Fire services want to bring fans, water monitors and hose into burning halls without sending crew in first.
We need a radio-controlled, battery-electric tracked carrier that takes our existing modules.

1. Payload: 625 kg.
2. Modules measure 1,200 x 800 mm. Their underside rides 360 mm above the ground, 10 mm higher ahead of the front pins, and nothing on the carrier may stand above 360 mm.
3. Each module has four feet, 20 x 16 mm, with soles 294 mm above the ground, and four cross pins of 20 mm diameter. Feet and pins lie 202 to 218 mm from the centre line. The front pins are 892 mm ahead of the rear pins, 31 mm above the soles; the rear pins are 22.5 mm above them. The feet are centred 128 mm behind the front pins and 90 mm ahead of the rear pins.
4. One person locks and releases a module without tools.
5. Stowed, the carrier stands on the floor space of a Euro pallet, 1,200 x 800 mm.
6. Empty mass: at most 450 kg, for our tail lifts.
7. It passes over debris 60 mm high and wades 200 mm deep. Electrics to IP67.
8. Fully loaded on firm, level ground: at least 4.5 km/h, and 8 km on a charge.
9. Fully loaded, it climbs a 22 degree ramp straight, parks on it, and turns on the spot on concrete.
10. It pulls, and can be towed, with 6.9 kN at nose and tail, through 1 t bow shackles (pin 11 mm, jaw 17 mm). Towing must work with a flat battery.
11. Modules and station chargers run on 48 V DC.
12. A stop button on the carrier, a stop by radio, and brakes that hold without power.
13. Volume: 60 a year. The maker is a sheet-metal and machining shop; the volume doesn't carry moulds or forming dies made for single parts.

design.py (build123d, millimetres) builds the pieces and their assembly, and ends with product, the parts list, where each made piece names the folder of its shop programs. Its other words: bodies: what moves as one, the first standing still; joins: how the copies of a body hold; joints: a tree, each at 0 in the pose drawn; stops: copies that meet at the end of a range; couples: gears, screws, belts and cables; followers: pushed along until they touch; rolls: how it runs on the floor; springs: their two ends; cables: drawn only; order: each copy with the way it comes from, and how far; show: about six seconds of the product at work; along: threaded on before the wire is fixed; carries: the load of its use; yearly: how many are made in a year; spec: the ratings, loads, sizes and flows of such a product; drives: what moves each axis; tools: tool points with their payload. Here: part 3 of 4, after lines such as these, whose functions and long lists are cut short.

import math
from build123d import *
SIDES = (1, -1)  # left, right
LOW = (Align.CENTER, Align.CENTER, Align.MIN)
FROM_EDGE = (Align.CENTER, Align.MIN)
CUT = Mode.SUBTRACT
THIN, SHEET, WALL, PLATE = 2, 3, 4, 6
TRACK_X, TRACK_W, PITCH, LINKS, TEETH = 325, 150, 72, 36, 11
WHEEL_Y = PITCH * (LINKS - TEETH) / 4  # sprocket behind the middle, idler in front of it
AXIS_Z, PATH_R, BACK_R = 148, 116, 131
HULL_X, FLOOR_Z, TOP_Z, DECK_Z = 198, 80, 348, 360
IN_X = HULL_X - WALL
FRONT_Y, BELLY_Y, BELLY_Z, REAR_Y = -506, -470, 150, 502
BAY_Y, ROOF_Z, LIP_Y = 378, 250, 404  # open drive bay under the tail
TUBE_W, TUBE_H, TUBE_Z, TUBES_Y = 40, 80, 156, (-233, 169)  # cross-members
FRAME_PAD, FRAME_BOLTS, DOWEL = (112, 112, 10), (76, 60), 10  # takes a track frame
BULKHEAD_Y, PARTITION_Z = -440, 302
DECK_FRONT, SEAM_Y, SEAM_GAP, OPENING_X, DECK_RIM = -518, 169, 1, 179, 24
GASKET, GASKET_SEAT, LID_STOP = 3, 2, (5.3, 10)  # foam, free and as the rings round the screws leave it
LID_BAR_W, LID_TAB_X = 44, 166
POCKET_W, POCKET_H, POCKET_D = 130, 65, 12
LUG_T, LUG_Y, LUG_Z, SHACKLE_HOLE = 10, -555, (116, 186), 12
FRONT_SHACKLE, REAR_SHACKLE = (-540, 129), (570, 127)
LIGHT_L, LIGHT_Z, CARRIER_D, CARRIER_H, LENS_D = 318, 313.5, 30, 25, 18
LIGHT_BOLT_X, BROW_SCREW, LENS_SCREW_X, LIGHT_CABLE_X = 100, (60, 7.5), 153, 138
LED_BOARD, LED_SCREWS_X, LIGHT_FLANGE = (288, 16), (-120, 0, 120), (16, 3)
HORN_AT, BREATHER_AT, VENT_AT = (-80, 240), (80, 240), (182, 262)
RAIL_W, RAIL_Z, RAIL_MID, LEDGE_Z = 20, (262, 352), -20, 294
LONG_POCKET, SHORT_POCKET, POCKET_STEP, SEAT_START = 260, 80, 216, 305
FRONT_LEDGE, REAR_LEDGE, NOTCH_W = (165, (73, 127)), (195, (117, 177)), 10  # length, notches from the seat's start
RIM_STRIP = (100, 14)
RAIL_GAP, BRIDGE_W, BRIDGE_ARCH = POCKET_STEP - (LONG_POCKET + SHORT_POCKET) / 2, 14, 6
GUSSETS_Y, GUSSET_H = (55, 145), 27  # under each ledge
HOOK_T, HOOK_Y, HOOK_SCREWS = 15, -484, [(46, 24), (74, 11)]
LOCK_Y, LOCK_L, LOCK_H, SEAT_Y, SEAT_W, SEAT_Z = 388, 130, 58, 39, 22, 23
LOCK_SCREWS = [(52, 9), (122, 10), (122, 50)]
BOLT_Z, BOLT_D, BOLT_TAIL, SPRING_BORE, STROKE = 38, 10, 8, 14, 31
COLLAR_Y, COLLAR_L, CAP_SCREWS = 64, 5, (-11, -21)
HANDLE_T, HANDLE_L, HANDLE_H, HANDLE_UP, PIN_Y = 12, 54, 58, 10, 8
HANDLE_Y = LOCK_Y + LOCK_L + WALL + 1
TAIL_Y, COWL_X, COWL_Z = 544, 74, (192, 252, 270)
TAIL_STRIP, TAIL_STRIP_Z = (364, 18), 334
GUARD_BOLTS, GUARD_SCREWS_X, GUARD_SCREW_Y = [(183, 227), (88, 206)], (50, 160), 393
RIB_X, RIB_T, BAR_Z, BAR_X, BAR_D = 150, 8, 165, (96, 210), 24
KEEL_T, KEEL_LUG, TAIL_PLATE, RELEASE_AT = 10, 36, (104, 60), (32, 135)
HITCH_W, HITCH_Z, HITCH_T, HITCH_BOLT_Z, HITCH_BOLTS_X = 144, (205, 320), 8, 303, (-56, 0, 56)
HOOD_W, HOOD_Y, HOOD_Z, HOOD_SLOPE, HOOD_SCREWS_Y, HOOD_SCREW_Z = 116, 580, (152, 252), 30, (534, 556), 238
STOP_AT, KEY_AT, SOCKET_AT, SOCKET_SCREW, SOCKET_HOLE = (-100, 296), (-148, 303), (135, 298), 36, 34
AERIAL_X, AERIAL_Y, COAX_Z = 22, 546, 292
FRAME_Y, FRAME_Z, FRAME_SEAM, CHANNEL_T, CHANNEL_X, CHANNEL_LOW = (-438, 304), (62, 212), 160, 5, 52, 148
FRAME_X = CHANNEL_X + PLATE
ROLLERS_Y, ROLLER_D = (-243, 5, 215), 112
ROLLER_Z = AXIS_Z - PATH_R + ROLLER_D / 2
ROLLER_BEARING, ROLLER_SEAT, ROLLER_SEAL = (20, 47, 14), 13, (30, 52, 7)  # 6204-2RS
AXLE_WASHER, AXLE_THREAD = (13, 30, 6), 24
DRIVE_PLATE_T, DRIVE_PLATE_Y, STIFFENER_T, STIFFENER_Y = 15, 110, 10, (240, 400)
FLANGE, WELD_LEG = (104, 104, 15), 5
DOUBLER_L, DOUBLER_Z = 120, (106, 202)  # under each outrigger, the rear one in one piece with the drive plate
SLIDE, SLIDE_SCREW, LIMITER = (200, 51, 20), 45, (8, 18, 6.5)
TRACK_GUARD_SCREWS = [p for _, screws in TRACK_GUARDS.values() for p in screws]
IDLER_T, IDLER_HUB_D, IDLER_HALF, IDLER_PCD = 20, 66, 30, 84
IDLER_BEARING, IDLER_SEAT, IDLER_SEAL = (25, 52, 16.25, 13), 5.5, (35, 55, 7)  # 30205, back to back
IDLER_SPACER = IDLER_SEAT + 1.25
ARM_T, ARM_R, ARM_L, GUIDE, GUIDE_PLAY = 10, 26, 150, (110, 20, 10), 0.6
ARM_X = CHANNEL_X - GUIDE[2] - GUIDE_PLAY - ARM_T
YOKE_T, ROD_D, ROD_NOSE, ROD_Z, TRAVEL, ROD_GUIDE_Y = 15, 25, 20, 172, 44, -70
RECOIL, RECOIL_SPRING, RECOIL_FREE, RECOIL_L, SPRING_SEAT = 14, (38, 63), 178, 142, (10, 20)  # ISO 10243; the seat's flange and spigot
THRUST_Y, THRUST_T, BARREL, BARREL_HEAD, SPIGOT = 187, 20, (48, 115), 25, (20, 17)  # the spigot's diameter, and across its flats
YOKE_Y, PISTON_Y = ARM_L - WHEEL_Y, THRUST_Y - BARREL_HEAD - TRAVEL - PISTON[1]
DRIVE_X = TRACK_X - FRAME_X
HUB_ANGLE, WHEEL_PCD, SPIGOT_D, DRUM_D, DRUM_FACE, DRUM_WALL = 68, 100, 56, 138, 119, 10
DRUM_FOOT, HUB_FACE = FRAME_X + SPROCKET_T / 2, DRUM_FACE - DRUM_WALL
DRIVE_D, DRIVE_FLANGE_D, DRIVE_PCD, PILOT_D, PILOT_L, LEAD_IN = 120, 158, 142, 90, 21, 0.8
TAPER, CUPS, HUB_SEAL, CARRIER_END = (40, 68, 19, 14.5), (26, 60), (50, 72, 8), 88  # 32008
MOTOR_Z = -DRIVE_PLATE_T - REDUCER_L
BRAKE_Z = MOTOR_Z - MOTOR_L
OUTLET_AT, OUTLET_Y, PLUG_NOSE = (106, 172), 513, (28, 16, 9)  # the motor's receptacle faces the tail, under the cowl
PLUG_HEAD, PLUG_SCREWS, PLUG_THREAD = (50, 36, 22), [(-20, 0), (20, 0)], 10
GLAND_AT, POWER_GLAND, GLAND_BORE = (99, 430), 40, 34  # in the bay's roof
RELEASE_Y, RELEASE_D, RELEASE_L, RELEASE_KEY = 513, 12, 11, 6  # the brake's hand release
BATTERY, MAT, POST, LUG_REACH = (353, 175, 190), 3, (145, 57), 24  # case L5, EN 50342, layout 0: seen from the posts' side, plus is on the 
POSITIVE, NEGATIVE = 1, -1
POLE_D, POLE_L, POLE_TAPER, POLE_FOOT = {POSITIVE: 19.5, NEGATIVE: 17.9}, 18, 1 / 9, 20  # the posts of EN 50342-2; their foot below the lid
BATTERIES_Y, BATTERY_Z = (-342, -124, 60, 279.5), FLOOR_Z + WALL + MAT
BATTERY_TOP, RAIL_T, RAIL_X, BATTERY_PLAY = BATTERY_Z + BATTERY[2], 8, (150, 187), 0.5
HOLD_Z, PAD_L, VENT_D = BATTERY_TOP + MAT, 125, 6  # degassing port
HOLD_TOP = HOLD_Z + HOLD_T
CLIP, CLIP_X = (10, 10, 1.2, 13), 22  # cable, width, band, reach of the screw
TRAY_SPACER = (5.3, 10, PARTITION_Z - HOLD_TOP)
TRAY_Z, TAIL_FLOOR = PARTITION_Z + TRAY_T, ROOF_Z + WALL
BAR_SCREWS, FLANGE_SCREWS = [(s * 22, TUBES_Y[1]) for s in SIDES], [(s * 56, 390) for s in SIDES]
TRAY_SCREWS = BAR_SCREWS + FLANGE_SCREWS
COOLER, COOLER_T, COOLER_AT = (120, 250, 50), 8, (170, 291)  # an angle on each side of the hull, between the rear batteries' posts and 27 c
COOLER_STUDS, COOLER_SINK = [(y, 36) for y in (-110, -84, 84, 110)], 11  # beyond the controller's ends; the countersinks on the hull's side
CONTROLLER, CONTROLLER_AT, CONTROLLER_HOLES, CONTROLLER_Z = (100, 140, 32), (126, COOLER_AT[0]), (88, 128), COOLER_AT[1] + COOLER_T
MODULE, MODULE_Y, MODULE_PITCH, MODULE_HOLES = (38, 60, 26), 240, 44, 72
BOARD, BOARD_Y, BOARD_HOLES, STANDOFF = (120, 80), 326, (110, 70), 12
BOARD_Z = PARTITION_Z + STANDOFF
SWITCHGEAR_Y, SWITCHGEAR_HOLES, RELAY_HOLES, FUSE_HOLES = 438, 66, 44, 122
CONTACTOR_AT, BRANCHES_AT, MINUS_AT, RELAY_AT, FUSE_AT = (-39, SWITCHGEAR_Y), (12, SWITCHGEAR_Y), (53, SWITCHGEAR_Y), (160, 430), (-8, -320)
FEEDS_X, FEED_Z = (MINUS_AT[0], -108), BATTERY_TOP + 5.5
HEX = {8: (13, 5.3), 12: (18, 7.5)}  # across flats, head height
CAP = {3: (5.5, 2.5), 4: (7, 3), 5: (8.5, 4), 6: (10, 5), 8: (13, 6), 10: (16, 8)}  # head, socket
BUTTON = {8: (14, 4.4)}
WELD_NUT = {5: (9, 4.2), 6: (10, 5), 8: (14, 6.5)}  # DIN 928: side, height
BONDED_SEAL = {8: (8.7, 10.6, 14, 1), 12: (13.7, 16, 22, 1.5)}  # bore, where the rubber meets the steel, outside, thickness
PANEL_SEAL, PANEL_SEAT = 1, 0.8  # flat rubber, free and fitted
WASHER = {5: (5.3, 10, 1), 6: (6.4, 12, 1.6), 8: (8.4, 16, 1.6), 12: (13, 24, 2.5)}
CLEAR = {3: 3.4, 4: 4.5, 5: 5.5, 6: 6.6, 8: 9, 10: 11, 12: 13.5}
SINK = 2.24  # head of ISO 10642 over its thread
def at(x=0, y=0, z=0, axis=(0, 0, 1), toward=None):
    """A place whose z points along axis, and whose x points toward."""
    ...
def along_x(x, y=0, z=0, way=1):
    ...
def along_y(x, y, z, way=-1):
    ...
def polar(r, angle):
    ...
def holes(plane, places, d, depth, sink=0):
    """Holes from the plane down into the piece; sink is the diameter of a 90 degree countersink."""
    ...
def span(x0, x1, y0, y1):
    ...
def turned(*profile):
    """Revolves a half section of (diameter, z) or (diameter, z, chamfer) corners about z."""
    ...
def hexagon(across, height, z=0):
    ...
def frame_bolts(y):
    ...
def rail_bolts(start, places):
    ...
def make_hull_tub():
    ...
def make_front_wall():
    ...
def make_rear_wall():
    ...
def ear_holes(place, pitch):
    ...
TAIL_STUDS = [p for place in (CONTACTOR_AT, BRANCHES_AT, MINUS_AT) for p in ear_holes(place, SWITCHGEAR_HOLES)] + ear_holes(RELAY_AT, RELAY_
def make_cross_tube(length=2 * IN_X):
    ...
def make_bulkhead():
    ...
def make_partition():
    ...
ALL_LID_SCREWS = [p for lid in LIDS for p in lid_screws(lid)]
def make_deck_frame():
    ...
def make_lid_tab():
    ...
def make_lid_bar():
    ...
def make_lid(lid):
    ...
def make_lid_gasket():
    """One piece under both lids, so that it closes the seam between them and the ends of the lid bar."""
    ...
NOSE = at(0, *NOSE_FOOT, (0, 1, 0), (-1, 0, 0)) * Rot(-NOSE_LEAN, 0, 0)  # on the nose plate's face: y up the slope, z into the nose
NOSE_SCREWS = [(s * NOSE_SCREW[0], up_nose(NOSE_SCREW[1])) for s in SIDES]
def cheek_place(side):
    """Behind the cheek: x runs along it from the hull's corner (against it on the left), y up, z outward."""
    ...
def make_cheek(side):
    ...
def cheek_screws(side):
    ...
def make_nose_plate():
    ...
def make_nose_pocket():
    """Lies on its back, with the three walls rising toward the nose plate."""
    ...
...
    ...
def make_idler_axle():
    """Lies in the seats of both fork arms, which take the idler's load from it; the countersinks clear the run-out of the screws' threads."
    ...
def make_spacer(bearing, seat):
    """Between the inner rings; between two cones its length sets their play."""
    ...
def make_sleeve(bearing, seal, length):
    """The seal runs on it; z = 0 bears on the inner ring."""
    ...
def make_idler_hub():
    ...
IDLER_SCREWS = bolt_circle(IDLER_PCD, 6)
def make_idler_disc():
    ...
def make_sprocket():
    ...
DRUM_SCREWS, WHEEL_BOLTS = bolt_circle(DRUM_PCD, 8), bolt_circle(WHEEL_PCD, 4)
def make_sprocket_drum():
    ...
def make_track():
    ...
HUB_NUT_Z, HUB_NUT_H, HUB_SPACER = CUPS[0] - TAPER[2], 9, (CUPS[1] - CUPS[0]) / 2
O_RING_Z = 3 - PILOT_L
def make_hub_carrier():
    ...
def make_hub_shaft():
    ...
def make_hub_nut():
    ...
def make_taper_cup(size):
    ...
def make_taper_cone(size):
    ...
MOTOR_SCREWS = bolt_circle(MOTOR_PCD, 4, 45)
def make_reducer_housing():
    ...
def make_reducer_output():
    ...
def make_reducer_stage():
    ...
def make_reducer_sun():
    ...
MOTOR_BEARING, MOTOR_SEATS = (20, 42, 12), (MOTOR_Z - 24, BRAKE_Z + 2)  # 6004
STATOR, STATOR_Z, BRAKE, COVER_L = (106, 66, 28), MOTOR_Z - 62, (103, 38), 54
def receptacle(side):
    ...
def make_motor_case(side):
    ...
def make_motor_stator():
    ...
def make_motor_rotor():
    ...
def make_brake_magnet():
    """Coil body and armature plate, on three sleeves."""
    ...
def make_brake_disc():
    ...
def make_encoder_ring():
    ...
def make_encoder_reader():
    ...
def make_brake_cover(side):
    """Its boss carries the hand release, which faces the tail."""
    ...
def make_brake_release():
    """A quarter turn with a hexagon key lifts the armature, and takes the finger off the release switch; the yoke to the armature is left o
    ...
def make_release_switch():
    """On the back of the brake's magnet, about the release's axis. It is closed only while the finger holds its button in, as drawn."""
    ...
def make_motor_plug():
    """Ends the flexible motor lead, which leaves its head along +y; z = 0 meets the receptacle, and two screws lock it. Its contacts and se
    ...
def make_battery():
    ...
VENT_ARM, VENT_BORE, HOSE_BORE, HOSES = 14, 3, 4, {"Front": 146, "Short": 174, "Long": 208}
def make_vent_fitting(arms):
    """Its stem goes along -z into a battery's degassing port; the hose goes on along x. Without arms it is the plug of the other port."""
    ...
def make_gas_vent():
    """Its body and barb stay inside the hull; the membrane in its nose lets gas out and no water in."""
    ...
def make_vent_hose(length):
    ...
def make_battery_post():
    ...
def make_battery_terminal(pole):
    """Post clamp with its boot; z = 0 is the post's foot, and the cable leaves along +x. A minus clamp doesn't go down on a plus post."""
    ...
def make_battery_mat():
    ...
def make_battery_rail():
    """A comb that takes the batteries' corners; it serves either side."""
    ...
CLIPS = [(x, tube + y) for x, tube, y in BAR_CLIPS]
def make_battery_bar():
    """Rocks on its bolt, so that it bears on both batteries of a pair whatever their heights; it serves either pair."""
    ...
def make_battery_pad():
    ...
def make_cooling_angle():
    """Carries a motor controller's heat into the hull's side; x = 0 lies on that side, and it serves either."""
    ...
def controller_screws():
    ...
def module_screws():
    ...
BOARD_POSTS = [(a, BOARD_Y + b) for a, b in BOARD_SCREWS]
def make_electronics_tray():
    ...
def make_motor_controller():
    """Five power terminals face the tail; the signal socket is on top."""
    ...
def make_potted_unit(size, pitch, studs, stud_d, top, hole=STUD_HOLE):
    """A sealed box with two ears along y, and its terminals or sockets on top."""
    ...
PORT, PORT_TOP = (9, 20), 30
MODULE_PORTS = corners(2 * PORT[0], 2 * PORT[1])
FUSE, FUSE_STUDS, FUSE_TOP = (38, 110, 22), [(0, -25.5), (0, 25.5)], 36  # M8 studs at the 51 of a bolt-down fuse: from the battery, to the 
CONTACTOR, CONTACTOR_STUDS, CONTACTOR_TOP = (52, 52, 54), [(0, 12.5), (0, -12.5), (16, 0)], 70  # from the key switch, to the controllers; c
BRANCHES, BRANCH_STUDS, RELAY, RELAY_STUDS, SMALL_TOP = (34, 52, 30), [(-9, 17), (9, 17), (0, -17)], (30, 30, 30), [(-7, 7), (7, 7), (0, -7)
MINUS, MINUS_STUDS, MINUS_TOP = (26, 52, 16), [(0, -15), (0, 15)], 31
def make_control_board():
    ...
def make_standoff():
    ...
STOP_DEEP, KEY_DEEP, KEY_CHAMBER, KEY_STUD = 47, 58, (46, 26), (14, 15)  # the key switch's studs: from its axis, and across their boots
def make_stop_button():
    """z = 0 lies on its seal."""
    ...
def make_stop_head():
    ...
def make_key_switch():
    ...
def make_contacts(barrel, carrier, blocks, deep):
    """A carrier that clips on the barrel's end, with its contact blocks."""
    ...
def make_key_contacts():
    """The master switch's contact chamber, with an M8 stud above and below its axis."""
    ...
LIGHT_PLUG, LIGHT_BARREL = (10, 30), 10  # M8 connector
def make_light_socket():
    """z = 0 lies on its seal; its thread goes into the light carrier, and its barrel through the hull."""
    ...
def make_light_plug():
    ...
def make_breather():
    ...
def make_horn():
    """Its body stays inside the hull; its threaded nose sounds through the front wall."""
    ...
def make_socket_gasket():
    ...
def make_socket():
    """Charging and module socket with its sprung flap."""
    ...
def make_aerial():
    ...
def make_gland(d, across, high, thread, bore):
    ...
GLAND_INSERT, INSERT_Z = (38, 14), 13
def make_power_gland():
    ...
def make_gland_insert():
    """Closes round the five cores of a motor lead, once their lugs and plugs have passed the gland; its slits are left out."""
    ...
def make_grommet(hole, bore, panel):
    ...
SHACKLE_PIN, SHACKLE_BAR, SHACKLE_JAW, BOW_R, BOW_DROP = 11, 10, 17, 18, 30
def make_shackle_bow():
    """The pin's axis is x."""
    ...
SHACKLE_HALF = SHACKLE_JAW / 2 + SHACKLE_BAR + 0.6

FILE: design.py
def make_shackle_pin():
    with BuildPart() as pin:
        turned((0, -2 * SHACKLE_HALF), (SHACKLE_PIN, -2 * SHACKLE_HALF, 0.6), (SHACKLE_PIN, 0), (18, 0), (18, 4, 1), (0, 4))
        with BuildSketch(Plane.XZ):
            with Locations((0, 11)):
                Circle(8.5)
                Circle(2.5, mode=CUT)
        extrude(amount=2.5, both=True)
    return pin.part


def make_bearing_inner(size):
    bore, outer, width = size
    with BuildPart() as ring:
        turned((bore, 0), (bore + 0.32 * (outer - bore), 0), (bore + 0.32 * (outer - bore), width), (bore, width))
    return ring.part


def make_bearing_outer(size):
    bore, outer, width = size
    inner, rim = bore + 0.32 * (outer - bore) + 0.1, outer - 0.22 * (outer - bore)
    with BuildPart() as ring:
        turned((inner, 0.3), (rim, 0.3), (rim, 0), (outer, 0), (outer, width), (rim, width), (rim, width - 0.3), (inner, width - 0.3))
    return ring.part


def make_shaft_seal(size):
    """z = 0 is the air side."""
    d, outer, w = size
    with BuildPart() as seal:
        turned((outer, 0), (outer, w, 0.5), (outer - 4, w), (outer - 4, 2), (d + 4.5, 2), (d + 4.5, w - 0.4), (d + 3, w - 0.4), (d, 0.72 * w), (d + 2.5, 2), (d, 0.8), (d, 0.3), (d + 3, 0))
    return seal.part


def make_circlip():
    groove, t, width = CIRCLIP
    with BuildPart() as ring:
        with BuildSketch():
            Circle(groove / 2)
            Circle(groove / 2 - width, mode=CUT)
            Rectangle(7, groove, align=FROM_EDGE, mode=CUT)
        extrude(amount=t)
    return ring.part


def make_o_ring():
    with BuildPart() as ring:
        Torus((PILOT_D - 3.2) / 2 + 1, 1)
    return ring.part


def shank(d, length, top=0):
    turned((0, top), (d, top), (d, -length, min(0.6, 0.12 * d)), (0, -length))


def make_hex_bolt(d, length):
    with BuildPart() as bolt:
        shank(d, length)
        extrude(*hexagon(*HEX[d]))
    return bolt.part


def make_flange_bolt(length):
    """DIN 6921 M12."""
    with BuildPart() as bolt:
        shank(12, length)
        turned((0, 0), (26.6, 0), (26.6, 1.8), (16, 4.5), (0, 4.5))
        extrude(*hexagon(16, 11.5))
    return bolt.part


def make_set_screw(d, length):
    """z = 0 is its flat point."""
    with BuildPart() as screw:
        turned((0, 0), (d, 0, 0.15 * d), (d, length, 0.08 * d), (0, length))
        extrude(*hexagon(d / 2, 0.6 * d, length - 0.6 * d), mode=CUT)
    return screw.part


def make_cap_screw(d, length):
    head, socket = CAP[d]
    with BuildPart() as screw:
        shank(d, length)
        turned((0, 0), (head, 0), (head, d, 0.1 * d), (0, d))
        extrude(*hexagon(socket, 0.55 * d, 0.45 * d), mode=CUT)
    return screw.part


def make_countersunk_screw(d, length):
    with BuildPart() as screw:
        turned((0, 0), (SINK * d, 0), (d, (1 - SINK) * d / 2), (d, -length, 0.1 * d), (0, -length))
        extrude(*hexagon(CAP[d][1] - 1, 0.42 * d, -0.42 * d), mode=CUT)
    return screw.part


def make_button_screw(d, length):
    head, high = BUTTON[d]
    with BuildPart() as screw:
        shank(d, length)
        turned((0, 0), (head, 0), (head, 0.15 * high), (0.9 * head, 0.4 * high), (0.7 * head, 0.75 * high), (0.42 * head, high), (0, high))
        extrude(*hexagon(0.6 * d, 0.6 * high, 0.4 * high), mode=CUT)
    return screw.part


def make_weld_stud(length):
    with BuildPart() as stud:
        turned((0, 0), (6.5, 0), (6.5, 1, 0.25), (5, 1), (5, length, 0.4), (0, length))
    return stud.part


def make_weld_nut(d):
    side, high = WELD_NUT[d]
    with BuildPart() as nut:
        Box(side, side, high, align=LOW)
        Cylinder(d / 2, high, align=LOW, mode=CUT)
    return nut.part


def make_blind_weld_nut():
    """M6, with a ring that welds tight."""
    with BuildPart() as nut:
        turned((6, 0), (14, 0), (14, 1.5), (10, 1.5), (10, 10, 1), (0, 10), (0, 8.5), (6, 8.5))
    return nut.part


def make_dome_nut():
    with BuildPart() as nut:
        extrude(*hexagon(13, 6.4))
        turned((0, 6.4), (12.3, 6.4), (12.3, 10), (10.6, 13), (6, 15.3), (0, 16))
        Cylinder(4, 9.6, align=LOW, mode=CUT)
    return nut.part


def make_nut(d, across, high, collar=0):
    with BuildPart() as nut:
        extrude(*hexagon(across, high))
        if collar:
            turned((0, high), (0.94 * across, high), (0.94 * across, high + collar, 0.4 * collar), (0, high + collar))
        Cylinder(d / 2, high + collar, align=LOW, mode=CUT)
    return nut.part


def make_ring(bore, outer, t):
    with BuildPart() as ring:
        turned((bore, 0), (outer, 0), (outer, t), (bore, t))
    return ring.part


def make_washer(d):
    return make_ring(*WASHER[d])


def make_bonded_ring(d):
    return make_ring(*BONDED_SEAL[d][1:])


def make_bonded_lip(d):
    bore, web, _, t = BONDED_SEAL[d]
    with BuildPart() as lip:
        turned((bore, 0.3), (bore + 0.5, -0.15), (bore + 1, -0.15), (web, 0), (web, t), (bore + 1, t + 0.15), (bore + 0.5, t + 0.15), (bore, t - 0.3))
    return lip.part


def make_limiter():
    d, length, bore = LIMITER
    return make_ring(bore, d, length)


CLIP_Z = CLIP[0] / 2 + CLIP[2]


def make_cable_clip():
    """Drawn closed; the cable runs along y, the screw stands at +x."""
    d, wide, t, reach = CLIP
    with BuildPart() as clip:
        with BuildSketch(Plane.XZ):
            Polygon(*span(0, reach + 5, 0, 2 * t), align=None)
            with Locations((0, CLIP_Z)):
                Circle(CLIP_Z)
                Circle(d / 2, mode=CUT)
        extrude(amount=wide / 2, both=True)
        holes(Plane.XY.offset(2 * t), [(reach, 0)], 4.4, 2 * t)
    return clip.part


def make_spring_pin(d, length):
    with BuildPart() as pin:
        turned((0.6 * d, 0), (d, 0, 0.1 * d), (d, length, 0.1 * d), (0.6 * d, length))
    return pin.part


# ---------------------------------------------------------------- places

def on_side(side, x, t=0, y=0, z=0):
    """A flat piece of thickness t that stands along the robot, from x outward on that side."""
    return along_x(x if side > 0 else -x - t, y, z)


def drive(side):
    return at(side * DRIVE_X, WHEEL_Y, AXIS_Z, (side, 0, 0), (0, side, 0))


def hub(side):
    return at(side * DRIVE_X, WHEEL_Y, AXIS_Z, (side, 0, 0), (0, *polar(1, HUB_ANGLE)))


def motor_outlet(side):
    return along_y(side * OUTLET_AT[0], OUTLET_Y, OUTLET_AT[1], 1)


def brake_release(side):
    """Its x points to the keel."""
    return at(side * RELEASE_AT[0], RELEASE_Y, RELEASE_AT[1], (0, 1, 0), (-side, 0, 0))


def idler(side):
    return along_x(side * TRACK_X, -WHEEL_Y, AXIS_Z, side)


def on_rod(side, y, way=1):
    return along_y(side * TRACK_X, y, ROD_Z, way)


def on_bolt(side, y):
    return along_y(side * (HULL_X + RAIL_W / 2), y, LEDGE_Z + BOLT_Z, 1)


def on_tail(x, z, out=0):
    return along_y(x, REAR_Y + out, z, 1)


def on_nose(x, z, out=0):
    return along_y(x, FRONT_Y - out, z)


def seat(side, way):
    """The start of the front (way -1) or rear (way 1) ledge, on the rail's outer face."""
    return at(side * (HULL_X + RAIL_W), RAIL_MID + way * SEAT_START, LEDGE_Z, (side, 0, 0), (0, side, 0))


def battery(k):
    """Each pair stands back to back at its cross tube, with the posts away from it."""
    return Pos(0, BATTERIES_Y[k], BATTERY_Z) * Rot(0, 0, 180 * (1 - k % 2))


def post(k, pole):
    """The foot of a battery's plus or minus post; x points to the hull's middle, the way that its cable leaves."""
    return battery(k) * at(-pole * POST[0], POST[1], BATTERY[2] - POLE_FOOT, toward=(pole, 0, 0))


FLIP = Rot(180, 0, 0)
ENDS = (Location(), FLIP)
ROLLERS = [along_x(s * TRACK_X, y, ROLLER_Z, s) for s in SIDES for y in ROLLERS_Y]
LIGHT = along_y(0, FRONT_Y, LIGHT_Z)
HOOD = along_y(0, HOOD_Y, 0)
SHACKLES = [Pos(0, *FRONT_SHACKLE), Pos(0, *REAR_SHACKLE) * Rot(0, 0, 180)]
LID_Z = TOP_Z + PLATE + GASKET_SEAT
GUIDE_Y, GUIDE_Z = FRAME_Y[0] + 3 + GUIDE[0] / 2, AXIS_Z - ARM_R - GUIDE_PLAY

ROLLER_OUT, IDLER_OUT = ROLLER_SEAT + ROLLER_BEARING[2], IDLER_SEAT + IDLER_BEARING[2]
ROLLER_SLEEVE, IDLER_SLEEVE = CHANNEL_X - ROLLER_OUT, ARM_X - IDLER_OUT
HOSES_Y = [BATTERIES_Y[0] - 5 - HOSES["Front"] / 2, *[(a + b) / 2 for a, b in zip(BATTERIES_Y, BATTERIES_Y[1:])]]
BRIDGES_Y = [RAIL_MID + k * (POCKET_STEP + n * (SHORT_POCKET + RAIL_GAP) / 2) for k in (-1, 1) for n in SIDES]


def spread(places, points, z=0):
    return [place * Pos(*p, z) for place in places for p in points]


def lifted(places, z):
    return spread(places, [(0, 0)], z)


def both_ends(places, z):
    return [place * end * Pos(0, 0, z) for place in places for end in ENDS]


def copies(piece, places):
    return [place * piece for place in places]


if __name__ == "__main__":
    drives, hubs, idlers = [drive(s) for s in SIDES], [hub(s) for s in SIDES], [idler(s) for s in SIDES]
    slide_screws = [Pos(s * TRACK_X, k * SLIDE_SCREW, FRAME_Z[1]) for s in SIDES for k in SIDES]
    hull_bolts = [along_x(s * IN_X, y, z, -s) for s in SIDES for tube in TUBES_Y for y, z in frame_bolts(tube)]
    hook_bolts, lock_nuts = [[along_x(s * IN_X, y, z, -s) for s in SIDES for y, z in rail_bolts(*rail)] for rail in ((HOOK_Y, HOOK_SCREWS), (LOCK_Y, LOCK_SCREWS))]
    light_bolts, hitch_nuts = [on_nose(s * LIGHT_BOLT_X, LIGHT_Z, -WALL) * FLIP for s in SIDES], [on_tail(x, HITCH_BOLT_Z, -WALL) * FLIP for x in HITCH_BOLTS_X]
    sealed, on_seal = hook_bolts + light_bolts + hitch_nuts, BONDED_SEAL[8][-1]
    light_socket, (gas_vent, horn) = on_nose(LIGHT_CABLE_X, LIGHT_Z), [on_nose(*p, -WALL) * FLIP for p in (VENT_AT, HORN_AT)]
    aerial_glands, socket_studs = [on_tail(s * AERIAL_X, COAX_Z) for s in SIDES], [on_tail(SOCKET_AT[0] + s * SOCKET_SCREW, SOCKET_AT[1]) for s in SIDES]
    power_glands, outlets = [Pos(s * GLAND_AT[0], GLAND_AT[1], TAIL_FLOOR) for s in SIDES], [motor_outlet(s) for s in SIDES]
    cooler_studs = [along_x(s * IN_X, COOLER_AT[0] + y, COOLER_AT[1] + z, -s) for s in SIDES for y, z in COOLER_STUDS]
    on_studs = lifted(socket_studs, PANEL_SEAT + 5) + [Pos(*p, TAIL_FLOOR + 3) for p in TAIL_STUDS] + lifted(cooler_studs, COOLER_T)
    ports = {s: [along_x(s * BATTERY[0] / 2, y, VENT_AT[1], s) for y in BATTERIES_Y] for s in SIDES}
    clips = [at(x, y, HOLD_TOP, toward=(-x, 0, 0)) for x, y in CLIPS]
    assembly = Compound(children=[
        Location() * make_hull_tub(),  # Hull tub-1
        Location() * make_front_wall(),  # Front wall-1
        Location() * make_rear_wall(),  # Rear wall-1
        *copies(make_cross_tube(), [Pos(0, y, TUBE_Z) for y in TUBES_Y]),  # Cross tube
        *copies(make_battery_post(), [Pos(0, y, TUBE_Z + TUBE_H / 2) for y in TUBES_Y]),  # Battery post
        *copies(make_frame_pad(), [on_side(s, HULL_X, FRAME_PAD[2], y, TUBE_Z) for s in SIDES for y in TUBES_Y]),  # Frame pad
        *copies(make_battery_rail(), [at(0, 0, FLOOR_Z + WALL + RAIL_T / 2, (0, 0, s), (s, 0, 0)) for s in SIDES]),  # Battery rail
        along_y(0, BULKHEAD_Y, FLOOR_Z + WALL) * make_bulkhead(),  # Bulkhead-1
        Pos(0, BAY_Y, TAIL_FLOOR) * make_partition(),  # Partition-1
        Pos(0, 0, TOP_Z) * make_deck_frame(),  # Deck frame-1
        *copies(make_lid_tab(), [at(s * LID_TAB_X, SEAM_Y, TOP_Z - PLATE, toward=(s, 0, 0)) for s in SIDES]),  # Lid tab
        NOSE * Pos(0, 0, WALL) * make_nose_beam(),  # Nose beam-1
        along_x(-LUG_T / 2) * make_tow_lug(),  # Tow lug-1
        along_x(-KEEL_T / 2) * make_keel(),  # Keel-1
        along_y(0, TAIL_Y, REAR_SHACKLE[1]) * make_tail_plate(),  # Tail plate-1
        on_tail(0, TAIL_STRIP_Z) * make_tail_strip(),  # Tail strip-1
        Location() * make_tail_cowl(1),  # Left cowl-1
        Location() * make_tail_cowl(-1),  # Right cowl-1
        *copies(make_rail_pocket(LONG_POCKET), [at(s * HULL_X, RAIL_MID, sum(RAIL_Z) / 2, (s, 0, 0), (0, 0, 1)) for s in SIDES]),  # Long pocket
        *copies(make_rail_pocket(SHORT_POCKET), [at(s * HULL_X, RAIL_MID + k * POCKET_STEP, sum(RAIL_Z) / 2, (s, 0, 0), (0, 0, 1)) for s in SIDES for k in (-1, 1)]),  # Short pocket
        seat(1, -1) * make_ledge(FRONT_LEDGE, -1),  # Left front ledge-1
        seat(-1, -1) * make_ledge(FRONT_LEDGE, 1),  # Right front ledge-1
        seat(1, 1) * make_ledge(REAR_LEDGE, 1),  # Left rear ledge-1
        seat(-1, 1) * make_ledge(REAR_LEDGE, -1),  # Right rear ledge-1
        *copies(make_ledge_end(), [along_y(s * (HULL_X + RAIL_W / 2), RAIL_MID + k * (SEAT_START - SHEET / 2), sum(RAIL_Z) / 2) for s in SIDES for k in (-1, 1)]),  # Ledge end
        *copies(make_rim_strip(), [along_x(s * HULL_X, RAIL_MID + k * (SEAT_START + RIM_STRIP[0] / 2), TOP_Z - RIM_STRIP[1] / 2, s) for s in SIDES for k in (-1, 1)]),  # Rim strip
        *copies(make_rail_bridge(), [at(s * HULL_X, y, LEDGE_Z - SHEET, toward=(0, -s, 0)) for s in SIDES for y in BRIDGES_Y]),  # Rail bridge
        *copies(make_ledge_gusset(), [along_y(s * HULL_X, RAIL_MID + k * (SEAT_START + y), LEDGE_Z - SHEET, -s) for s in SIDES for k in (-1, 1) for y in GUSSETS_Y]),  # Ledge gusset
        *copies(make_weld_nut(5), [cheek_place(s) * Pos(*p, -WALL) * FLIP for s in SIDES for p in cheek_screws(s)]),  # Cheek nut
        *copies(make_weld_nut(5), [NOSE * Pos(*p, 2 * WALL) for p in NOSE_SCREWS]),  # Nose nut
        *copies(make_weld_nut(5), [Pos(s * x, GUARD_SCREW_Y, FLOOR_Z + WALL) for s in SIDES for x in GUARD_SCREWS_X]),  # Floor nut
        *copies(make_weld_nut(5), [Pos(*p, PARTITION_Z - SHEET) * FLIP for p in FLANGE_SCREWS]),  # Tray nut
        *copies(make_weld_nut(8), [along_y(s * x, TAIL_Y - WALL, z) for s in SIDES for x, z in GUARD_BOLTS]),  # Cowl nut
        *copies(make_blind_weld_nut(), lock_nuts),  # Lock nut
        *copies(make_weld_stud(15), socket_studs),  # Socket stud
        *copies(make_weld_stud(12), [Pos(*p, TAIL_FLOOR) for p in TAIL_STUDS]),  # Switchgear stud
        *copies(make_weld_stud(16), cooler_studs),  # Cooling stud
        *copies(make_washer(5), on_studs),  # Stud washer
        *copies(make_nut(5, 8, 4.7, 1.5), lifted(on_studs, WASHER[5][2])),  # Stud nut
        *copies(make_bonded_ring(8), sealed),  # Bonded seal ring
        *copies(make_bonded_lip(8), sealed),  # Bonded seal lip
        *copies(make_ring(12, 16, PANEL_SEAL), [light_socket, gas_vent, on_nose(*BREATHER_AT), *aerial_glands]),  # Small panel seal
        *copies(make_ring(22, 29.5, PANEL_SEAL), [on_tail(*STOP_AT), on_tail(*KEY_AT)]),  # Switch seal
        *copies(make_ring(POWER_GLAND, 46, PANEL_SEAL), power_glands),  # Power gland seal
        horn * make_ring(28, 44, PANEL_SEAL),  # Horn seal-1
        on_tail(*SOCKET_AT) * make_socket_gasket(),  # Socket gasket-1

        Pos(0, SEAM_Y, TOP_Z) * make_lid_bar(),  # Lid bar-1
        *copies(make_countersunk_screw(5, 12), [Pos(s * LID_TAB_X, SEAM_Y, TOP_Z + PLATE) for s in SIDES]),  # Lid bar screw
        Pos(0, 0, TOP_Z + PLATE) * make_lid_gasket(),  # Lid gasket-1
        *copies(make_ring(*LID_STOP, GASKET_SEAT), [Pos(*p, TOP_Z + PLATE) for p in ALL_LID_SCREWS]),  # Lid stop
        Pos(0, 0, LID_Z) * make_lid("front"),  # Front lid-1
        Pos(0, 0, LID_Z) * make_lid("rear"),  # Rear lid-1
        *copies(make_countersunk_screw(5, 12), [Pos(*p, DECK_Z) for p in ALL_LID_SCREWS]),  # Lid screw

        NOSE * make_nose_plate(),  # Nose plate-1
        NOSE * Pos(0, 0, WALL + POCKET_D + THIN) * Rot(0, 180, 0) * make_nose_pocket(),  # Nose pocket-1
        *copies(make_countersunk_screw(5, 12), [NOSE * Pos(*p) * FLIP for p in NOSE_SCREWS]),  # Nose screw
        cheek_place(1) * make_cheek(1),  # Left cheek-1
        cheek_place(-1) * make_cheek(-1),  # Right cheek-1
        *copies(make_countersunk_screw(5, 12), [cheek_place(s) * Pos(*p, WALL) for s in SIDES for p in cheek_screws(s)]),  # Cheek screw
        Pos(0, FRONT_Y, LIGHT_Z + CARRIER_H / 2) * make_brow(),  # Brow-1
        *copies(make_cap_screw(4, 10), [Pos(s * BROW_SCREW[0], FRONT_Y - BROW_SCREW[1], LIGHT_Z + CARRIER_H / 2 + THIN) for s in SIDES]),  # Brow screw
        LIGHT * make_light_carrier(),  # Light carrier-1
        LIGHT * Pos(0, 0, CARRIER_D) * make_light_board(),  # Light board-1
        *copies(make_cap_screw(3, 8), [LIGHT * Pos(x, 0, CARRIER_D + 1.6) for x in LED_SCREWS_X]),  # Light board screw
        LIGHT * Pos(0, 0, CARRIER_D) * make_light_cover(),  # Light cover-1
        *copies(make_countersunk_screw(4, 40), [LIGHT * Pos(s * LENS_SCREW_X, 0) * FLIP for s in SIDES]),  # Light cover screw
        *copies(make_hex_bolt(8, 20), lifted(light_bolts, on_seal)),  # Light bolt
        light_socket * Pos(0, 0, PANEL_SEAT) * make_light_socket(),  # Light socket-1
        light_socket * Pos(0, 0, PANEL_SEAT - LIGHT_BARREL) * FLIP * make_light_plug(),  # Light plug-1
        gas_vent * Pos(0, 0, PANEL_SEAT) * make_gas_vent(),  # Gas vent-1
        on_nose(*BREATHER_AT, PANEL_SEAT) * make_breather(),  # Breather-1
        *copies(make_nut(12, 15, 2.8), [p * Pos(0, 0, -WALL) * FLIP for p in (gas_vent, on_nose(*BREATHER_AT), *aerial_glands)]),  # Small gland nut
        horn * Pos(0, 0, PANEL_SEAT) * make_horn(),  # Horn-1
        on_nose(*HORN_AT) * make_nut(28, 34, 6),  # Horn nut-1
        *copies(make_shackle_bow(), SHACKLES),  # Shackle bow
        *copies(make_shackle_pin(), [place * along_x(SHACKLE_HALF) * Rot(0, 0, 90 * k) for k, place in enumerate(SHACKLES)]),  # Shackle pin

        *copies(make_module_hook(), [on_side(s, HULL_X, HOOK_T, HOOK_Y, LEDGE_Z) for s in SIDES]),  # Module hook
        *copies(make_hex_bolt(8, 16), lifted(hook_bolts, on_seal)),  # Hook bolt
        *copies(make_lock_block(), [along_x(s * (HULL_X + RAIL_W / 2), LOCK_Y, LEDGE_Z) for s in SIDES]),  # Lock block
        *copies(make_countersunk_screw(6, 30), [p * FLIP for p in lifted(lock_nuts, -WALL - RAIL_W)]),  # Lock screw
        *copies(make_lock_bolt(), [on_bolt(s, LOCK_Y) for s in SIDES]),  # Lock bolt
        *copies(make_lock_spring(), [on_bolt(s, LOCK_Y + COLLAR_Y + COLLAR_L) for s in SIDES]),  # Lock spring
        *copies(make_lock_cap(), [on_bolt(s, LOCK_Y + LOCK_L) for s in SIDES]),  # Lock cap
        *copies(make_countersunk_screw(4, 12), [on_bolt(s, LOCK_Y + LOCK_L + WALL) * Pos(0, z) for s in SIDES for z in CAP_SCREWS]),  # Lock cap screw
        *copies(make_lock_handle(), [along_x(s * (HULL_X + RAIL_W / 2), HANDLE_Y, LEDGE_Z + BOLT_Z) for s in SIDES]),  # Lock handle
        *copies(make_spring_pin(3, HANDLE_T), [on_bolt(s, HANDLE_Y + PIN_Y) * along_x(-HANDLE_T / 2) for s in SIDES]),  # Handle pin

        Location() * make_guard(1),  # Left guard-1
        Location() * make_guard(-1),  # Right guard-1
        *copies(make_guard_rib(), [along_x(s * RIB_X, GUARD_Y) for s in SIDES]),  # Guard rib
        *copies(make_guard_bar(), [at(s * RIB_X, GUARD_Y, BAR_Z, (0, 0, s), (s, 0, 0)) for s in SIDES]),  # Guard bar
        *copies(make_button_screw(8, 16), [along_y(s * x, GUARD_Y, z, 1) for s in SIDES for x, z in GUARD_BOLTS]),  # Guard bolt
        *copies(make_countersunk_screw(5, 12), [Pos(s * x, GUARD_SCREW_Y, FLOOR_Z - WALL) * FLIP for s in SIDES for x in GUARD_SCREWS_X]),  # Guard screw
        on_tail(0, 0) * make_hitch_plate(),  # Hitch plate-1
        at(0, REAR_Y + HITCH_T, sum(BRACKET_Z) / 2, (0, 1, 0), (0, 0, 1)) * make_hitch_bracket(),  # Hitch bracket-1
        Pos(0, AERIAL_Y, HITCH_Z[1]) * make_aerial_shelf(),  # Aerial shelf-1
        HOOD * make_hitch_hood(),  # Hitch hood-1
        *copies(make_weld_nut(8), [along_x(s * (BRACKET_HALF - CHANNEL_T), y, HOOD_SCREW_Z, -s) for s in SIDES for y in HOOD_SCREWS_Y]),  # Hood nut
        *copies(make_button_screw(8, 16), [along_x(s * HOOD_W / 2, y, HOOD_SCREW_Z, s) for s in SIDES for y in HOOD_SCREWS_Y]),  # Hood screw
        *copies(make_button_screw(8, 20), [on_tail(x, HITCH_BOLT_Z, HITCH_T) for x in HITCH_BOLTS_X]),  # Hitch bolt
        *copies(make_dome_nut(), lifted(hitch_nuts, on_seal)),  # Hitch nut
        *copies(make_aerial(), [Pos(s * AERIAL_X, AERIAL_Y, HITCH_Z[1] + SHEET) for s in SIDES]),  # Aerial
        *copies(make_nut(10, 14, 4), [Pos(s * AERIAL_X, AERIAL_Y, HITCH_Z[1]) * FLIP for s in SIDES]),  # Aerial nut
        *copies(make_gland(12, 14, 19, 9, 3), lifted(aerial_glands, PANEL_SEAT)),  # Aerial gland
        on_tail(*STOP_AT, PANEL_SEAT) * make_stop_button(),  # Stop button-1
        on_tail(*STOP_AT, PANEL_SEAT) * make_stop_head(),  # Stop button head-1
        on_tail(*STOP_AT, PANEL_SEAT) * make_contacts(13, (29.5, 29.5, 6), (20, 38), STOP_DEEP),  # Stop contacts-1
        on_tail(*KEY_AT, PANEL_SEAT) * make_key_switch(),  # Key switch-1
        on_tail(*KEY_AT, PANEL_SEAT) * make_key_contacts(),  # Key contacts-1
        *copies(make_ring(22, 29, 6), [on_tail(*p, -WALL) * FLIP for p in (STOP_AT, KEY_AT)]),  # Switch nut
        on_tail(*SOCKET_AT, PANEL_SEAT) * make_socket(),  # Socket-1

        *copies(make_frame_channel(), [Pos(s * TRACK_X, 0, 0) for s in SIDES]),  # Frame channel
        *copies(make_frame_plate(True), [on_side(s, TRACK_X + CHANNEL_X, PLATE) for s in SIDES]),  # Outer frame plate
        *copies(make_frame_plate(False), [on_side(s, DRIVE_X, PLATE) for s in SIDES]),  # Inner frame plate
        *copies(make_frame_end(), [along_y(s * TRACK_X, FRAME_Y[1] + PLATE / 2, 0, -s) for s in SIDES]),  # Frame end
        *copies(make_drive_plate(), [along_x(s * (DRIVE_X - DRIVE_PLATE_T / 2), WHEEL_Y, AXIS_Z) for s in SIDES]),  # Drive plate
        *copies(make_drive_stiffener(), [along_x(s * (DRIVE_X - DRIVE_PLATE_T - STIFFENER_T / 2), WHEEL_Y, AXIS_Z) for s in SIDES]),  # Drive stiffener
        *copies(make_frame_doubler(), [along_x(s * (DRIVE_X - DRIVE_PLATE_T / 2), TUBES_Y[0], sum(DOUBLER_Z) / 2) for s in SIDES]),  # Frame doubler
        *copies(make_cross_tube(OUTRIGGER_L), [Pos(s * (DRIVE_X - DRIVE_PLATE_T - OUTRIGGER_L / 2), y, TUBE_Z) for s in SIDES for y in TUBES_Y]),  # Outrigger
        *copies(make_outrigger_flange(), [on_side(s, FLANGE_X, FLANGE[2], y, TUBE_Z) for s in SIDES for y in TUBES_Y]),  # Outrigger flange
        *copies(make_thrust_plate(), [on_rod(s, THRUST_Y) for s in SIDES]),  # Thrust plate
        *copies(make_rod_guide(), [on_rod(s, ROD_GUIDE_Y) for s in SIDES]),  # Rod guide
        *copies(make_fork_guide(), [place for s in SIDES for k in SIDES for place in (at(s * TRACK_X + k * (CHANNEL_X - GUIDE[1] / 2), GUIDE_Y, GUIDE_Z - GUIDE[2] / 2, toward=(0, 1, 0)), along_x(s * TRACK_X + k * (CHANNEL_X - GUIDE[2] / 2), GUIDE_Y, GUIDE_Z + GUIDE[1] / 2))]),  # Fork guide
        *copies(make_spring_pin(DOWEL, 16), [along_x(s * HULL_X, y + FRAME_BOLTS[0] / 2, TUBE_Z, s) for s in SIDES for y in TUBES_Y]),  # Frame dowel
        *copies(make_bonded_ring(12), hull_bolts),  # Frame seal ring
        *copies(make_bonded_lip(12), hull_bolts),  # Frame seal lip
        *copies(make_flange_bolt(30), lifted(hull_bolts, BONDED_SEAL[12][-1])),  # Frame bolt
        *copies(make_track_slide(), [along_x(s * TRACK_X, 0, FRAME_Z[1]) for s in SIDES]),  # Track slide
        *copies(make_weld_nut(6), [p * FLIP for p in lifted(slide_screws, -CHANNEL_T)]),  # Slide nut
        *copies(make_limiter(), slide_screws),  # Slide sleeve
        *copies(make_washer(6), lifted(slide_screws, LIMITER[1])),  # Slide washer
        *copies(make_cap_screw(6, 30), lifted(slide_screws, LIMITER[1] + WASHER[6][2])),  # Slide screw

        *copies(make_road_roller(), ROLLERS),  # Road roller
        *copies(make_circlip(), both_ends(ROLLERS, ROLLER_SEAT - CIRCLIP[1])),  # Roller circlip
        *copies(make_bearing_outer(ROLLER_BEARING), both_ends(ROLLERS, ROLLER_SEAT)),  # Roller bearing outer
        *copies(make_bearing_inner(ROLLER_BEARING), both_ends(ROLLERS, ROLLER_SEAT)),  # Roller bearing inner
        *copies(make_shaft_seal(ROLLER_SEAL), [p * FLIP for p in both_ends(ROLLERS, ROLLER_SEAL_Z)]),  # Roller seal
        *copies(make_spacer(ROLLER_BEARING, ROLLER_SEAT), ROLLERS),  # Roller spacer
        *copies(make_sleeve(ROLLER_BEARING, ROLLER_SEAL, ROLLER_SLEEVE), both_ends(ROLLERS, ROLLER_OUT)),  # Roller sleeve
        *copies(make_roller_axle(), ROLLERS),  # Roller axle
        *copies(make_ring(*AXLE_WASHER), both_ends(ROLLERS, FRAME_X)),  # Axle washer
        *copies(make_hex_bolt(12, 30), both_ends(ROLLERS, FRAME_X + AXLE_WASHER[2])),  # Axle bolt

        *copies(make_fork_arm(1), [along_x(s * TRACK_X + ARM_X + ARM_T / 2, -WHEEL_Y, AXIS_Z) for s in SIDES]),  # Left fork arm
        *copies(make_fork_arm(-1), [along_x(s * TRACK_X - ARM_X - ARM_T / 2, -WHEEL_Y, AXIS_Z) for s in SIDES]),  # Right fork arm
        *copies(make_fork_yoke(), [on_rod(s, YOKE_Y) for s in SIDES]),  # Fork yoke
        *copies(make_push_rod(), [on_rod(s, YOKE_Y) for s in SIDES]),  # Push rod
        *copies(make_spring_seat(), [on_rod(s, SEAT_AT) for s in SIDES]),  # Spring seat
        *copies(make_ring(*RECOIL_SPRING, RECOIL_L), [on_rod(s, YOKE_Y + YOKE_T) for s in SIDES]),  # Recoil spring
        *copies(make_ring(*AXLE_WASHER), [on_rod(s, YOKE_Y, -1) for s in SIDES]),  # Rod washer
        *copies(make_hex_bolt(12, 30), [on_rod(s, YOKE_Y - AXLE_WASHER[2], -1) for s in SIDES]),  # Rod bolt
        *copies(make_tension_barrel(), [at(s * TRACK_X, THRUST_Y, ROD_Z, (0, 1, 0), (s, 0, 0)) for s in SIDES]),  # Tension barrel
        *copies(make_tension_piston(), [on_rod(s, PISTON_Y) for s in SIDES]),  # Tension piston
        *copies(make_set_screw(8, 12), [Pos(s * TRACK_X, THRUST_Y + THRUST_T / 2, ROD_Z - SPIGOT[1] / 2) * FLIP for s in SIDES]),  # Barrel screw
        *copies(make_idler_hub(), idlers),  # Idler hub
        *copies(make_idler_disc(), idlers),  # Idler disc
        *copies(make_cap_screw(8, 25), spread(idlers, IDLER_SCREWS, IDLER_T / 2 + 8)),  # Idler screw
        *copies(make_taper_cup(IDLER_BEARING), both_ends(idlers, IDLER_SEAT)),  # Idler bearing outer
        *copies(make_taper_cone(IDLER_BEARING), both_ends(idlers, IDLER_SEAT)),  # Idler bearing inner
        *copies(make_shaft_seal(IDLER_SEAL), [p * FLIP for p in both_ends(idlers, IDLER_HALF)]),  # Idler seal
        *copies(make_spacer(IDLER_BEARING, IDLER_SPACER), idlers),  # Idler spacer
        *copies(make_sleeve(IDLER_BEARING, IDLER_SEAL, IDLER_SLEEVE), both_ends(idlers, IDLER_OUT)),  # Idler sleeve
        *copies(make_idler_axle(), idlers),  # Idler axle
        *copies(make_countersunk_screw(10, 30), both_ends(idlers, ARM_X + ARM_T)),  # Fork screw

        *copies(make_hub_carrier(), drives),  # Hub carrier
        *copies(make_o_ring(), lifted(drives, O_RING_Z)),  # Hub O-ring
        *copies(make_taper_cup(TAPER), [p for d in drives for p in (d * Pos(0, 0, CUPS[1]), d * Pos(0, 0, CUPS[0]) * FLIP)]),  # Hub bearing cup
        *copies(make_taper_cone(TAPER), [p for d in drives for p in (d * Pos(0, 0, CUPS[1]), d * Pos(0, 0, CUPS[0]) * FLIP)]),  # Hub bearing cone
        *copies(make_shaft_seal(HUB_SEAL), [d * Pos(0, 0, CARRIER_END - 0.5) * FLIP for d in drives]),  # Hub seal
        *copies(make_hub_shaft(), hubs),  # Hub shaft
        *copies(make_hub_nut(), lifted(hubs, HUB_NUT_Z)),  # Hub nut
        *copies(make_spacer(TAPER, HUB_SPACER), lifted(hubs, CUPS[0] + HUB_SPACER)),  # Hub spacer
        *copies(make_sprocket_drum(), hubs),  # Sprocket drum
        *copies(make_sprocket(), lifted(hubs, FRAME_X)),  # Sprocket
        *copies(make_cap_screw(8, 25), spread(hubs, DRUM_SCREWS, DRUM_FOOT + 10)),  # Sprocket screw
        *copies(make_washer(12), spread(hubs, WHEEL_BOLTS, DRUM_FACE)),  # Wheel washer
        *copies(make_hex_bolt(12, 25), spread(hubs, WHEEL_BOLTS, DRUM_FACE + WASHER[12][2])),  # Wheel bolt
        *copies(make_reducer_housing(), drives),  # Reducer housing
        *copies(make_reducer_output(), hubs),  # Reducer output
        *copies(make_reducer_stage(), drives),  # Reducer first stage
        *copies(make_reducer_sun(), drives),  # Reducer sun
        *copies(make_cap_screw(8, 40), [p * FLIP for p in spread(drives, DRIVE_SCREWS, -DRIVE_PLATE_T - 12)]),  # Reducer screw
        drive(1) * make_motor_case(1),  # Left motor case-1
        drive(-1) * make_motor_case(-1),  # Right motor case-1
        *copies(make_motor_stator(), lifted(drives, STATOR_Z)),  # Motor stator
        *copies(make_motor_rotor(), drives),  # Motor rotor
        *copies(make_bearing_outer(MOTOR_BEARING), [d * Pos(0, 0, z) for d in drives for z in MOTOR_SEATS]),  # Motor bearing outer
        *copies(make_bearing_inner(MOTOR_BEARING), [d * Pos(0, 0, z) for d in drives for z in MOTOR_SEATS]),  # Motor bearing inner
        *copies(make_brake_magnet(), lifted(drives, BRAKE_Z)),  # Brake magnet
        *copies(make_brake_disc(), lifted(drives, BRAKE_Z)),  # Brake disc
        *copies(make_encoder_ring(), lifted(drives, BRAKE_Z - BRAKE[1])),  # Encoder ring
        *copies(make_encoder_reader(), lifted(drives, BRAKE_Z - BRAKE[1])),  # Encoder reader
        drive(1) * Pos(0, 0, BRAKE_Z) * make_brake_cover(1),  # Left brake cover-1
        drive(-1) * Pos(0, 0, BRAKE_Z) * make_brake_cover(-1),  # Right brake cover-1

        *copies(make_brake_release(), [brake_release(s) for s in SIDES]),  # Brake release
        *copies(make_release_switch(), [brake_release(s) for s in SIDES]),  # Release switch
        *copies(make_motor_plug(), outlets),  # Motor plug
        *copies(make_cap_screw(4, 30), spread(outlets, PLUG_SCREWS, PLUG_HEAD[2])),  # Plug screw
        *copies(make_cap_screw(8, 20), [p * FLIP for p in spread(drives, MOTOR_SCREWS, MOTOR_Z - 12)]),  # Motor screw
        *copies(make_track(), [Pos(s * TRACK_X, 0, AXIS_Z) for s in SIDES]),  # Track
        *copies(make_track_guard("front"), [on_side(s, TRACK_X + FRAME_X, WALL) for s in SIDES]),  # Front track guard
        *copies(make_track_guard("rear"), [on_side(s, TRACK_X + FRAME_X, WALL) for s in SIDES]),  # Rear track guard
        *copies(make_cap_screw(6, 10), [along_x(s * (TRACK_X + FRAME_X + WALL), y, z, s) for s in SIDES for y, z in TRACK_GUARD_SCREWS]),  # Track guard screw

        *copies(make_battery_mat(), [Pos(0, y, FLOOR_Z + WALL) for y in BATTERIES_Y]),  # Battery mat
        *copies(make_battery(), [battery(k) for k in range(4)]),  # Battery
        *copies(make_battery_terminal(POSITIVE), [post(k, POSITIVE) for k in range(4)]),  # Battery plus terminal
        *copies(make_battery_terminal(NEGATIVE), [post(k, NEGATIVE) for k in range(4)]),  # Battery minus terminal
        *copies(make_vent_fitting(SIDES), ports[1][:-1]),  # Vent tee
        ports[1][-1] * make_vent_fitting([-1]),  # Vent elbow-1
        *copies(make_vent_fitting([]), ports[-1]),  # Vent plug
        along_y(VENT_AT[0], HOSES_Y[0], VENT_AT[1]) * make_vent_hose(HOSES["Front"]),  # Front vent hose-1
        along_y(VENT_AT[0], HOSES_Y[2], VENT_AT[1]) * make_vent_hose(HOSES["Short"]),  # Short vent hose-1
        *copies(make_vent_hose(HOSES["Long"]), [along_y(VENT_AT[0], y, VENT_AT[1]) for y in HOSES_Y[1::2]]),  # Long vent hose
        along_y(VENT_AT[0], BULKHEAD_Y - SHEET, VENT_AT[1]) * make_grommet(10, 7, SHEET),  # Vent grommet-1
        *copies(make_battery_pad(), [Pos(0, y, HOLD_Z) for y in BATTERIES_Y]),  # Battery pad
        *copies(make_battery_bar(), [Pos(0, y, HOLD_Z) for y in TUBES_Y]),  # Battery bar
        *copies(make_cable_clip(), clips),  # Cable clip
        *copies(make_cap_screw(4, 10), spread(clips, [(CLIP[3], 0)], 2 * CLIP[2])),  # Clip screw
        *copies(make_washer(8), [Pos(0, y, HOLD_TOP) for y in TUBES_Y]),  # Battery washer
        *copies(make_hex_bolt(8, 40), [Pos(0, y, HOLD_TOP + WASHER[8][2]) for y in TUBES_Y]),  # Battery bolt
        *copies(make_ring(*TRAY_SPACER), [Pos(*p, HOLD_TOP) for p in BAR_SCREWS]),  # Tray spacer
        Pos(0, 0, PARTITION_Z) * make_electronics_tray(),  # Electronics tray-1
        *copies(make_cap_screw(5, 16), [Pos(*p, TRAY_Z) for p in TRAY_SCREWS]),  # Tray screw
        *copies(make_cooling_angle(), [at(s * IN_X, *COOLER_AT, toward=(-s, 0, 0)) for s in SIDES]),  # Cooling angle
        *copies(make_motor_controller(), [Pos(s * CONTROLLER_AT[0], CONTROLLER_AT[1], CONTROLLER_Z) for s in SIDES]),  # Motor controller
        *copies(make_cap_screw(4, 12), [Pos(*p, CONTROLLER_Z + 5) for p in controller_screws()]),  # Controller screw
        Pos(-MODULE_PITCH, MODULE_Y, TRAY_Z) * make_potted_unit(MODULE, MODULE_HOLES, MODULE_PORTS, 10, PORT_TOP, CLEAR[4]),  # Receiver-1
        Pos(0, MODULE_Y, TRAY_Z) * make_potted_unit(MODULE, MODULE_HOLES, MODULE_PORTS, 10, PORT_TOP, CLEAR[4]),  # Safety relay-1
        Pos(MODULE_PITCH, MODULE_Y, TRAY_Z) * make_potted_unit(MODULE, MODULE_HOLES, MODULE_PORTS, 10, PORT_TOP, CLEAR[4]),  # Converter-1
        *copies(make_cap_screw(4, 8), [Pos(*p, TRAY_Z + 3) for p in module_screws()]),  # Module screw
        *copies(make_standoff(), [Pos(*p, PARTITION_Z) for p in BOARD_POSTS]),  # Standoff
        Pos(0, BOARD_Y, BOARD_Z) * make_control_board(),  # Control board-1
        *copies(make_cap_screw(3, 8), [Pos(*p, BOARD_Z + 1.6) for p in BOARD_POSTS]),  # Board screw
        Pos(*FUSE_AT, HOLD_TOP) * make_potted_unit(FUSE, FUSE_HOLES, FUSE_STUDS, 20, FUSE_TOP, CLEAR[5]),  # Main fuse-1
        *copies(make_cap_screw(5, 12), [Pos(*p, HOLD_TOP + 3) for p in ear_holes(FUSE_AT, FUSE_HOLES)]),  # Fuse screw
        Pos(*CONTACTOR_AT, TAIL_FLOOR) * make_potted_unit(CONTACTOR, SWITCHGEAR_HOLES, CONTACTOR_STUDS, 15, CONTACTOR_TOP),  # Contactor-1
        Pos(*BRANCHES_AT, TAIL_FLOOR) * make_potted_unit(BRANCHES, SWITCHGEAR_HOLES, BRANCH_STUDS, 10, SMALL_TOP),  # Branch fuses-1
        Pos(*MINUS_AT, TAIL_FLOOR) * make_potted_unit(MINUS, SWITCHGEAR_HOLES, MINUS_STUDS, 20, MINUS_TOP),  # Minus post-1
        Pos(*RELAY_AT, TAIL_FLOOR) * make_potted_unit(RELAY, RELAY_HOLES, RELAY_STUDS, 10, SMALL_TOP),  # Socket relay-1
        *copies(make_power_gland(), lifted(power_glands, PANEL_SEAT)),  # Power gland
        *copies(make_gland_insert(), lifted(power_glands, PANEL_SEAT + INSERT_Z)),  # Power gland insert
        *copies(make_nut(POWER_GLAND, 46, 5), [p * FLIP for p in lifted(power_glands, -WALL)]),  # Power gland nut
        *copies(make_grommet(14, 10, SHEET), [along_y(x, BAY_Y, FEED_Z) for x in FEEDS_X]),  # Feed grommet
    ])


# ---------------------------------------------------------------- product

RED, ANTHRACITE, BLACK, GREY, PALE, ZINC = "#af2b1e paint", "#383e42 paint", "#1c1c1e paint", "#8a919c paint", "#f1f0ec paint", "zinc steel"  # RAL 3000, 7016, 9005
STEEL, S355, ALLOY = "mild steel S235", "structural steel S355", "aluminium 6061-T6"
HANDS = {1: "left", -1: "right"}
LEFT, RIGHT, UP, DOWN, AHEAD, ASTERN = [1, 0, 0], [-1, 0, 0], [0, 0, 1], [0, 0, -1], [0, -1, 0], [0, 1, 0]


def made(material, finish, *names):
    return {name: {"folder": name.lower().replace(" ", "_"), "material": material, "finish": finish} for name in names}


def standard(what, *names, finish=ZINC):
    return {name: {"bought": what, "finish": finish} for name in names}


def unit(what, material, finish, grams, *threads):
    return {"bought": what, "material": material, "finish": finish, "grams": grams, **({"threads": list(threads)} if threads else {})}


def male(d, pitch, z0, z1):
    return {"male": True, "d": d, "pitch": pitch, "from": [0, 0, z0], "to": [0, 0, z1]}


def female(d, pitch, z0, z1, x=0, y=0):
    return {"male": False, "d": d, "pitch": pitch, "from": [x, y, z0], "to": [x, y, z1]}


def plug_threads(side):
    return [{**female(4, 0.7, 0, 0), **{end: list((receptacle(side) * Pos(*p, z)).position) for end, z in (("from", 0), ("to", -PLUG_THREAD))}} for p in PLUG_SCREWS]


def weld_nuts(d, pitch, grams, *names):
    return {name: unit(f"square weld nut DIN 928 M{d}", "steel", "steel", grams, female(d, pitch, 0, WELD_NUT[d][1])) for name in names}


def flat_seal(size, grams):
    return unit(f"flat sealing ring {size} x {PANEL_SEAL}, EPDM", "rubber EPDM", "black rubber", grams)


def run(name, count, block=0):
    """The names of count copies; block picks the second, third ... such run."""
    return [f"{name}-{block * count + k + 1}" for k in range(count)]


def each(block, *kinds):
    """The copies of one wheel or side; a kind is a name, or (name, copies a block)."""
    return [copy for kind in kinds for copy in run(*((kind, 1) if isinstance(kind, str) else kind), block)]


MOTOR = "brushless motor 48 V 1.38 kW 3000 rpm, 16.5 N m peak, IP69K, with encoder, plug-in receptacle and 15 N m spring-applied brake 24 V with monitored hand release"
REDUCER = "planetary reducer 28:1, two stages, 450 N m, hollow output with spline JIS D 2001, 35 x 33 x 1"
TAPER_BEARING, IDLER_TAPER = "taper roller bearing 32008, 40 x 68 x 19", "taper roller bearing 30205, 25 x 52 x 16.25"
SHACKLE, TENSIONER = "bow shackle 10 mm with screw pin, 1 t", "grease cylinder for track tensioning, bore 32, stroke 65, 400 bar, with check valve and nipple"
STOP, KEY = "emergency stop button 22 mm, 30 mm head, twist release, 2 NC, IP67", "battery master switch with key, 22 mm panel hole, 2 positions, maintained, 60 V 150 A, IP67"
GLAND = "cable gland M40 x 1.5 with slit five-hole insert, 3 x 7 and 2 x 5 mm, IP68"
BONDED, BONDED_12 = "bonded seal M8, 8.7 x 14 x 1, nitrile", "bonded seal M12, 13.7 x 22 x 1.5, nitrile"

PIECES = {
    **made(STEEL, RED, "Hull tub", "Front wall", "Rear wall", "Battery rail", "Cross tube", "Bulkhead", "Partition", "Deck frame", "Lid tab", "Lid bar", "Nose beam", "Tail plate", "Tail strip", "Left cowl", "Right cowl",
           "Long pocket", "Short pocket", "Left front ledge", "Right front ledge", "Left rear ledge", "Right rear ledge", "Ledge end", "Rim strip", "Rail bridge", "Left cheek", "Right cheek",
           "Left guard", "Right guard", "Guard rib", "Guard bar", "Hitch plate", "Hitch bracket", "Aerial shelf", "Hitch hood", "Ledge gusset", "Battery post"),
    **made(S355, RED, "Tow lug", "Keel", "Frame pad"),
    **made(STEEL, ANTHRACITE, "Nose plate", "Nose pocket"),
    **made(STEEL, GREY, "Brow"),
    **made(STEEL, BLACK, "Frame end", "Outrigger", "Rod guide", "Fork guide", "Front track guard", "Rear track guard"),
    **made(S355, BLACK, "Frame channel", "Outer frame plate", "Inner frame plate"),  # their open nose takes the idler's side load; the channel is S355MC, for folding
    **made(S355, BLACK, "Drive plate", "Drive stiffener", "Frame doubler", "Outrigger flange", "Thrust plate", "Module hook", "Idler hub", "Idler disc", "Sprocket drum", "Hub carrier"),
    **made(S355, "#1c1c1e zinc steel", "Left fork arm", "Right fork arm", "Fork yoke", "Push rod", "Spring seat"),
    **made("steel C45", BLACK, "Road roller"),
    **made("steel C45", ZINC, "Roller axle", "Idler axle"),
    **made("steel C45", "steel", "Roller spacer", "Idler spacer", "Hub spacer"),
    **made("stainless steel 304", "stainless steel", "Lock spring"),
    **made("stainless steel 420", "stainless steel", "Roller sleeve", "Idler sleeve"),  # hardened and ground
    **made("stainless steel 420", "stainless steel", "Lock bolt"),  # tempered bar, 600 MPa yield
    **made("alloy steel 42CrMo4", ZINC, "Hub shaft"),
    **made("wear steel 450 HB", BLACK, "Sprocket"),
    **made("aluminium 5052-H32", PALE, "Front lid", "Rear lid"),
    **made("aluminium 5052-H32", "aluminium", "Electronics tray"),
    **made(ALLOY, "aluminium", "Light carrier", "Battery bar"),
    **made("aluminium 6063-T6", "aluminium", "Cooling angle"),
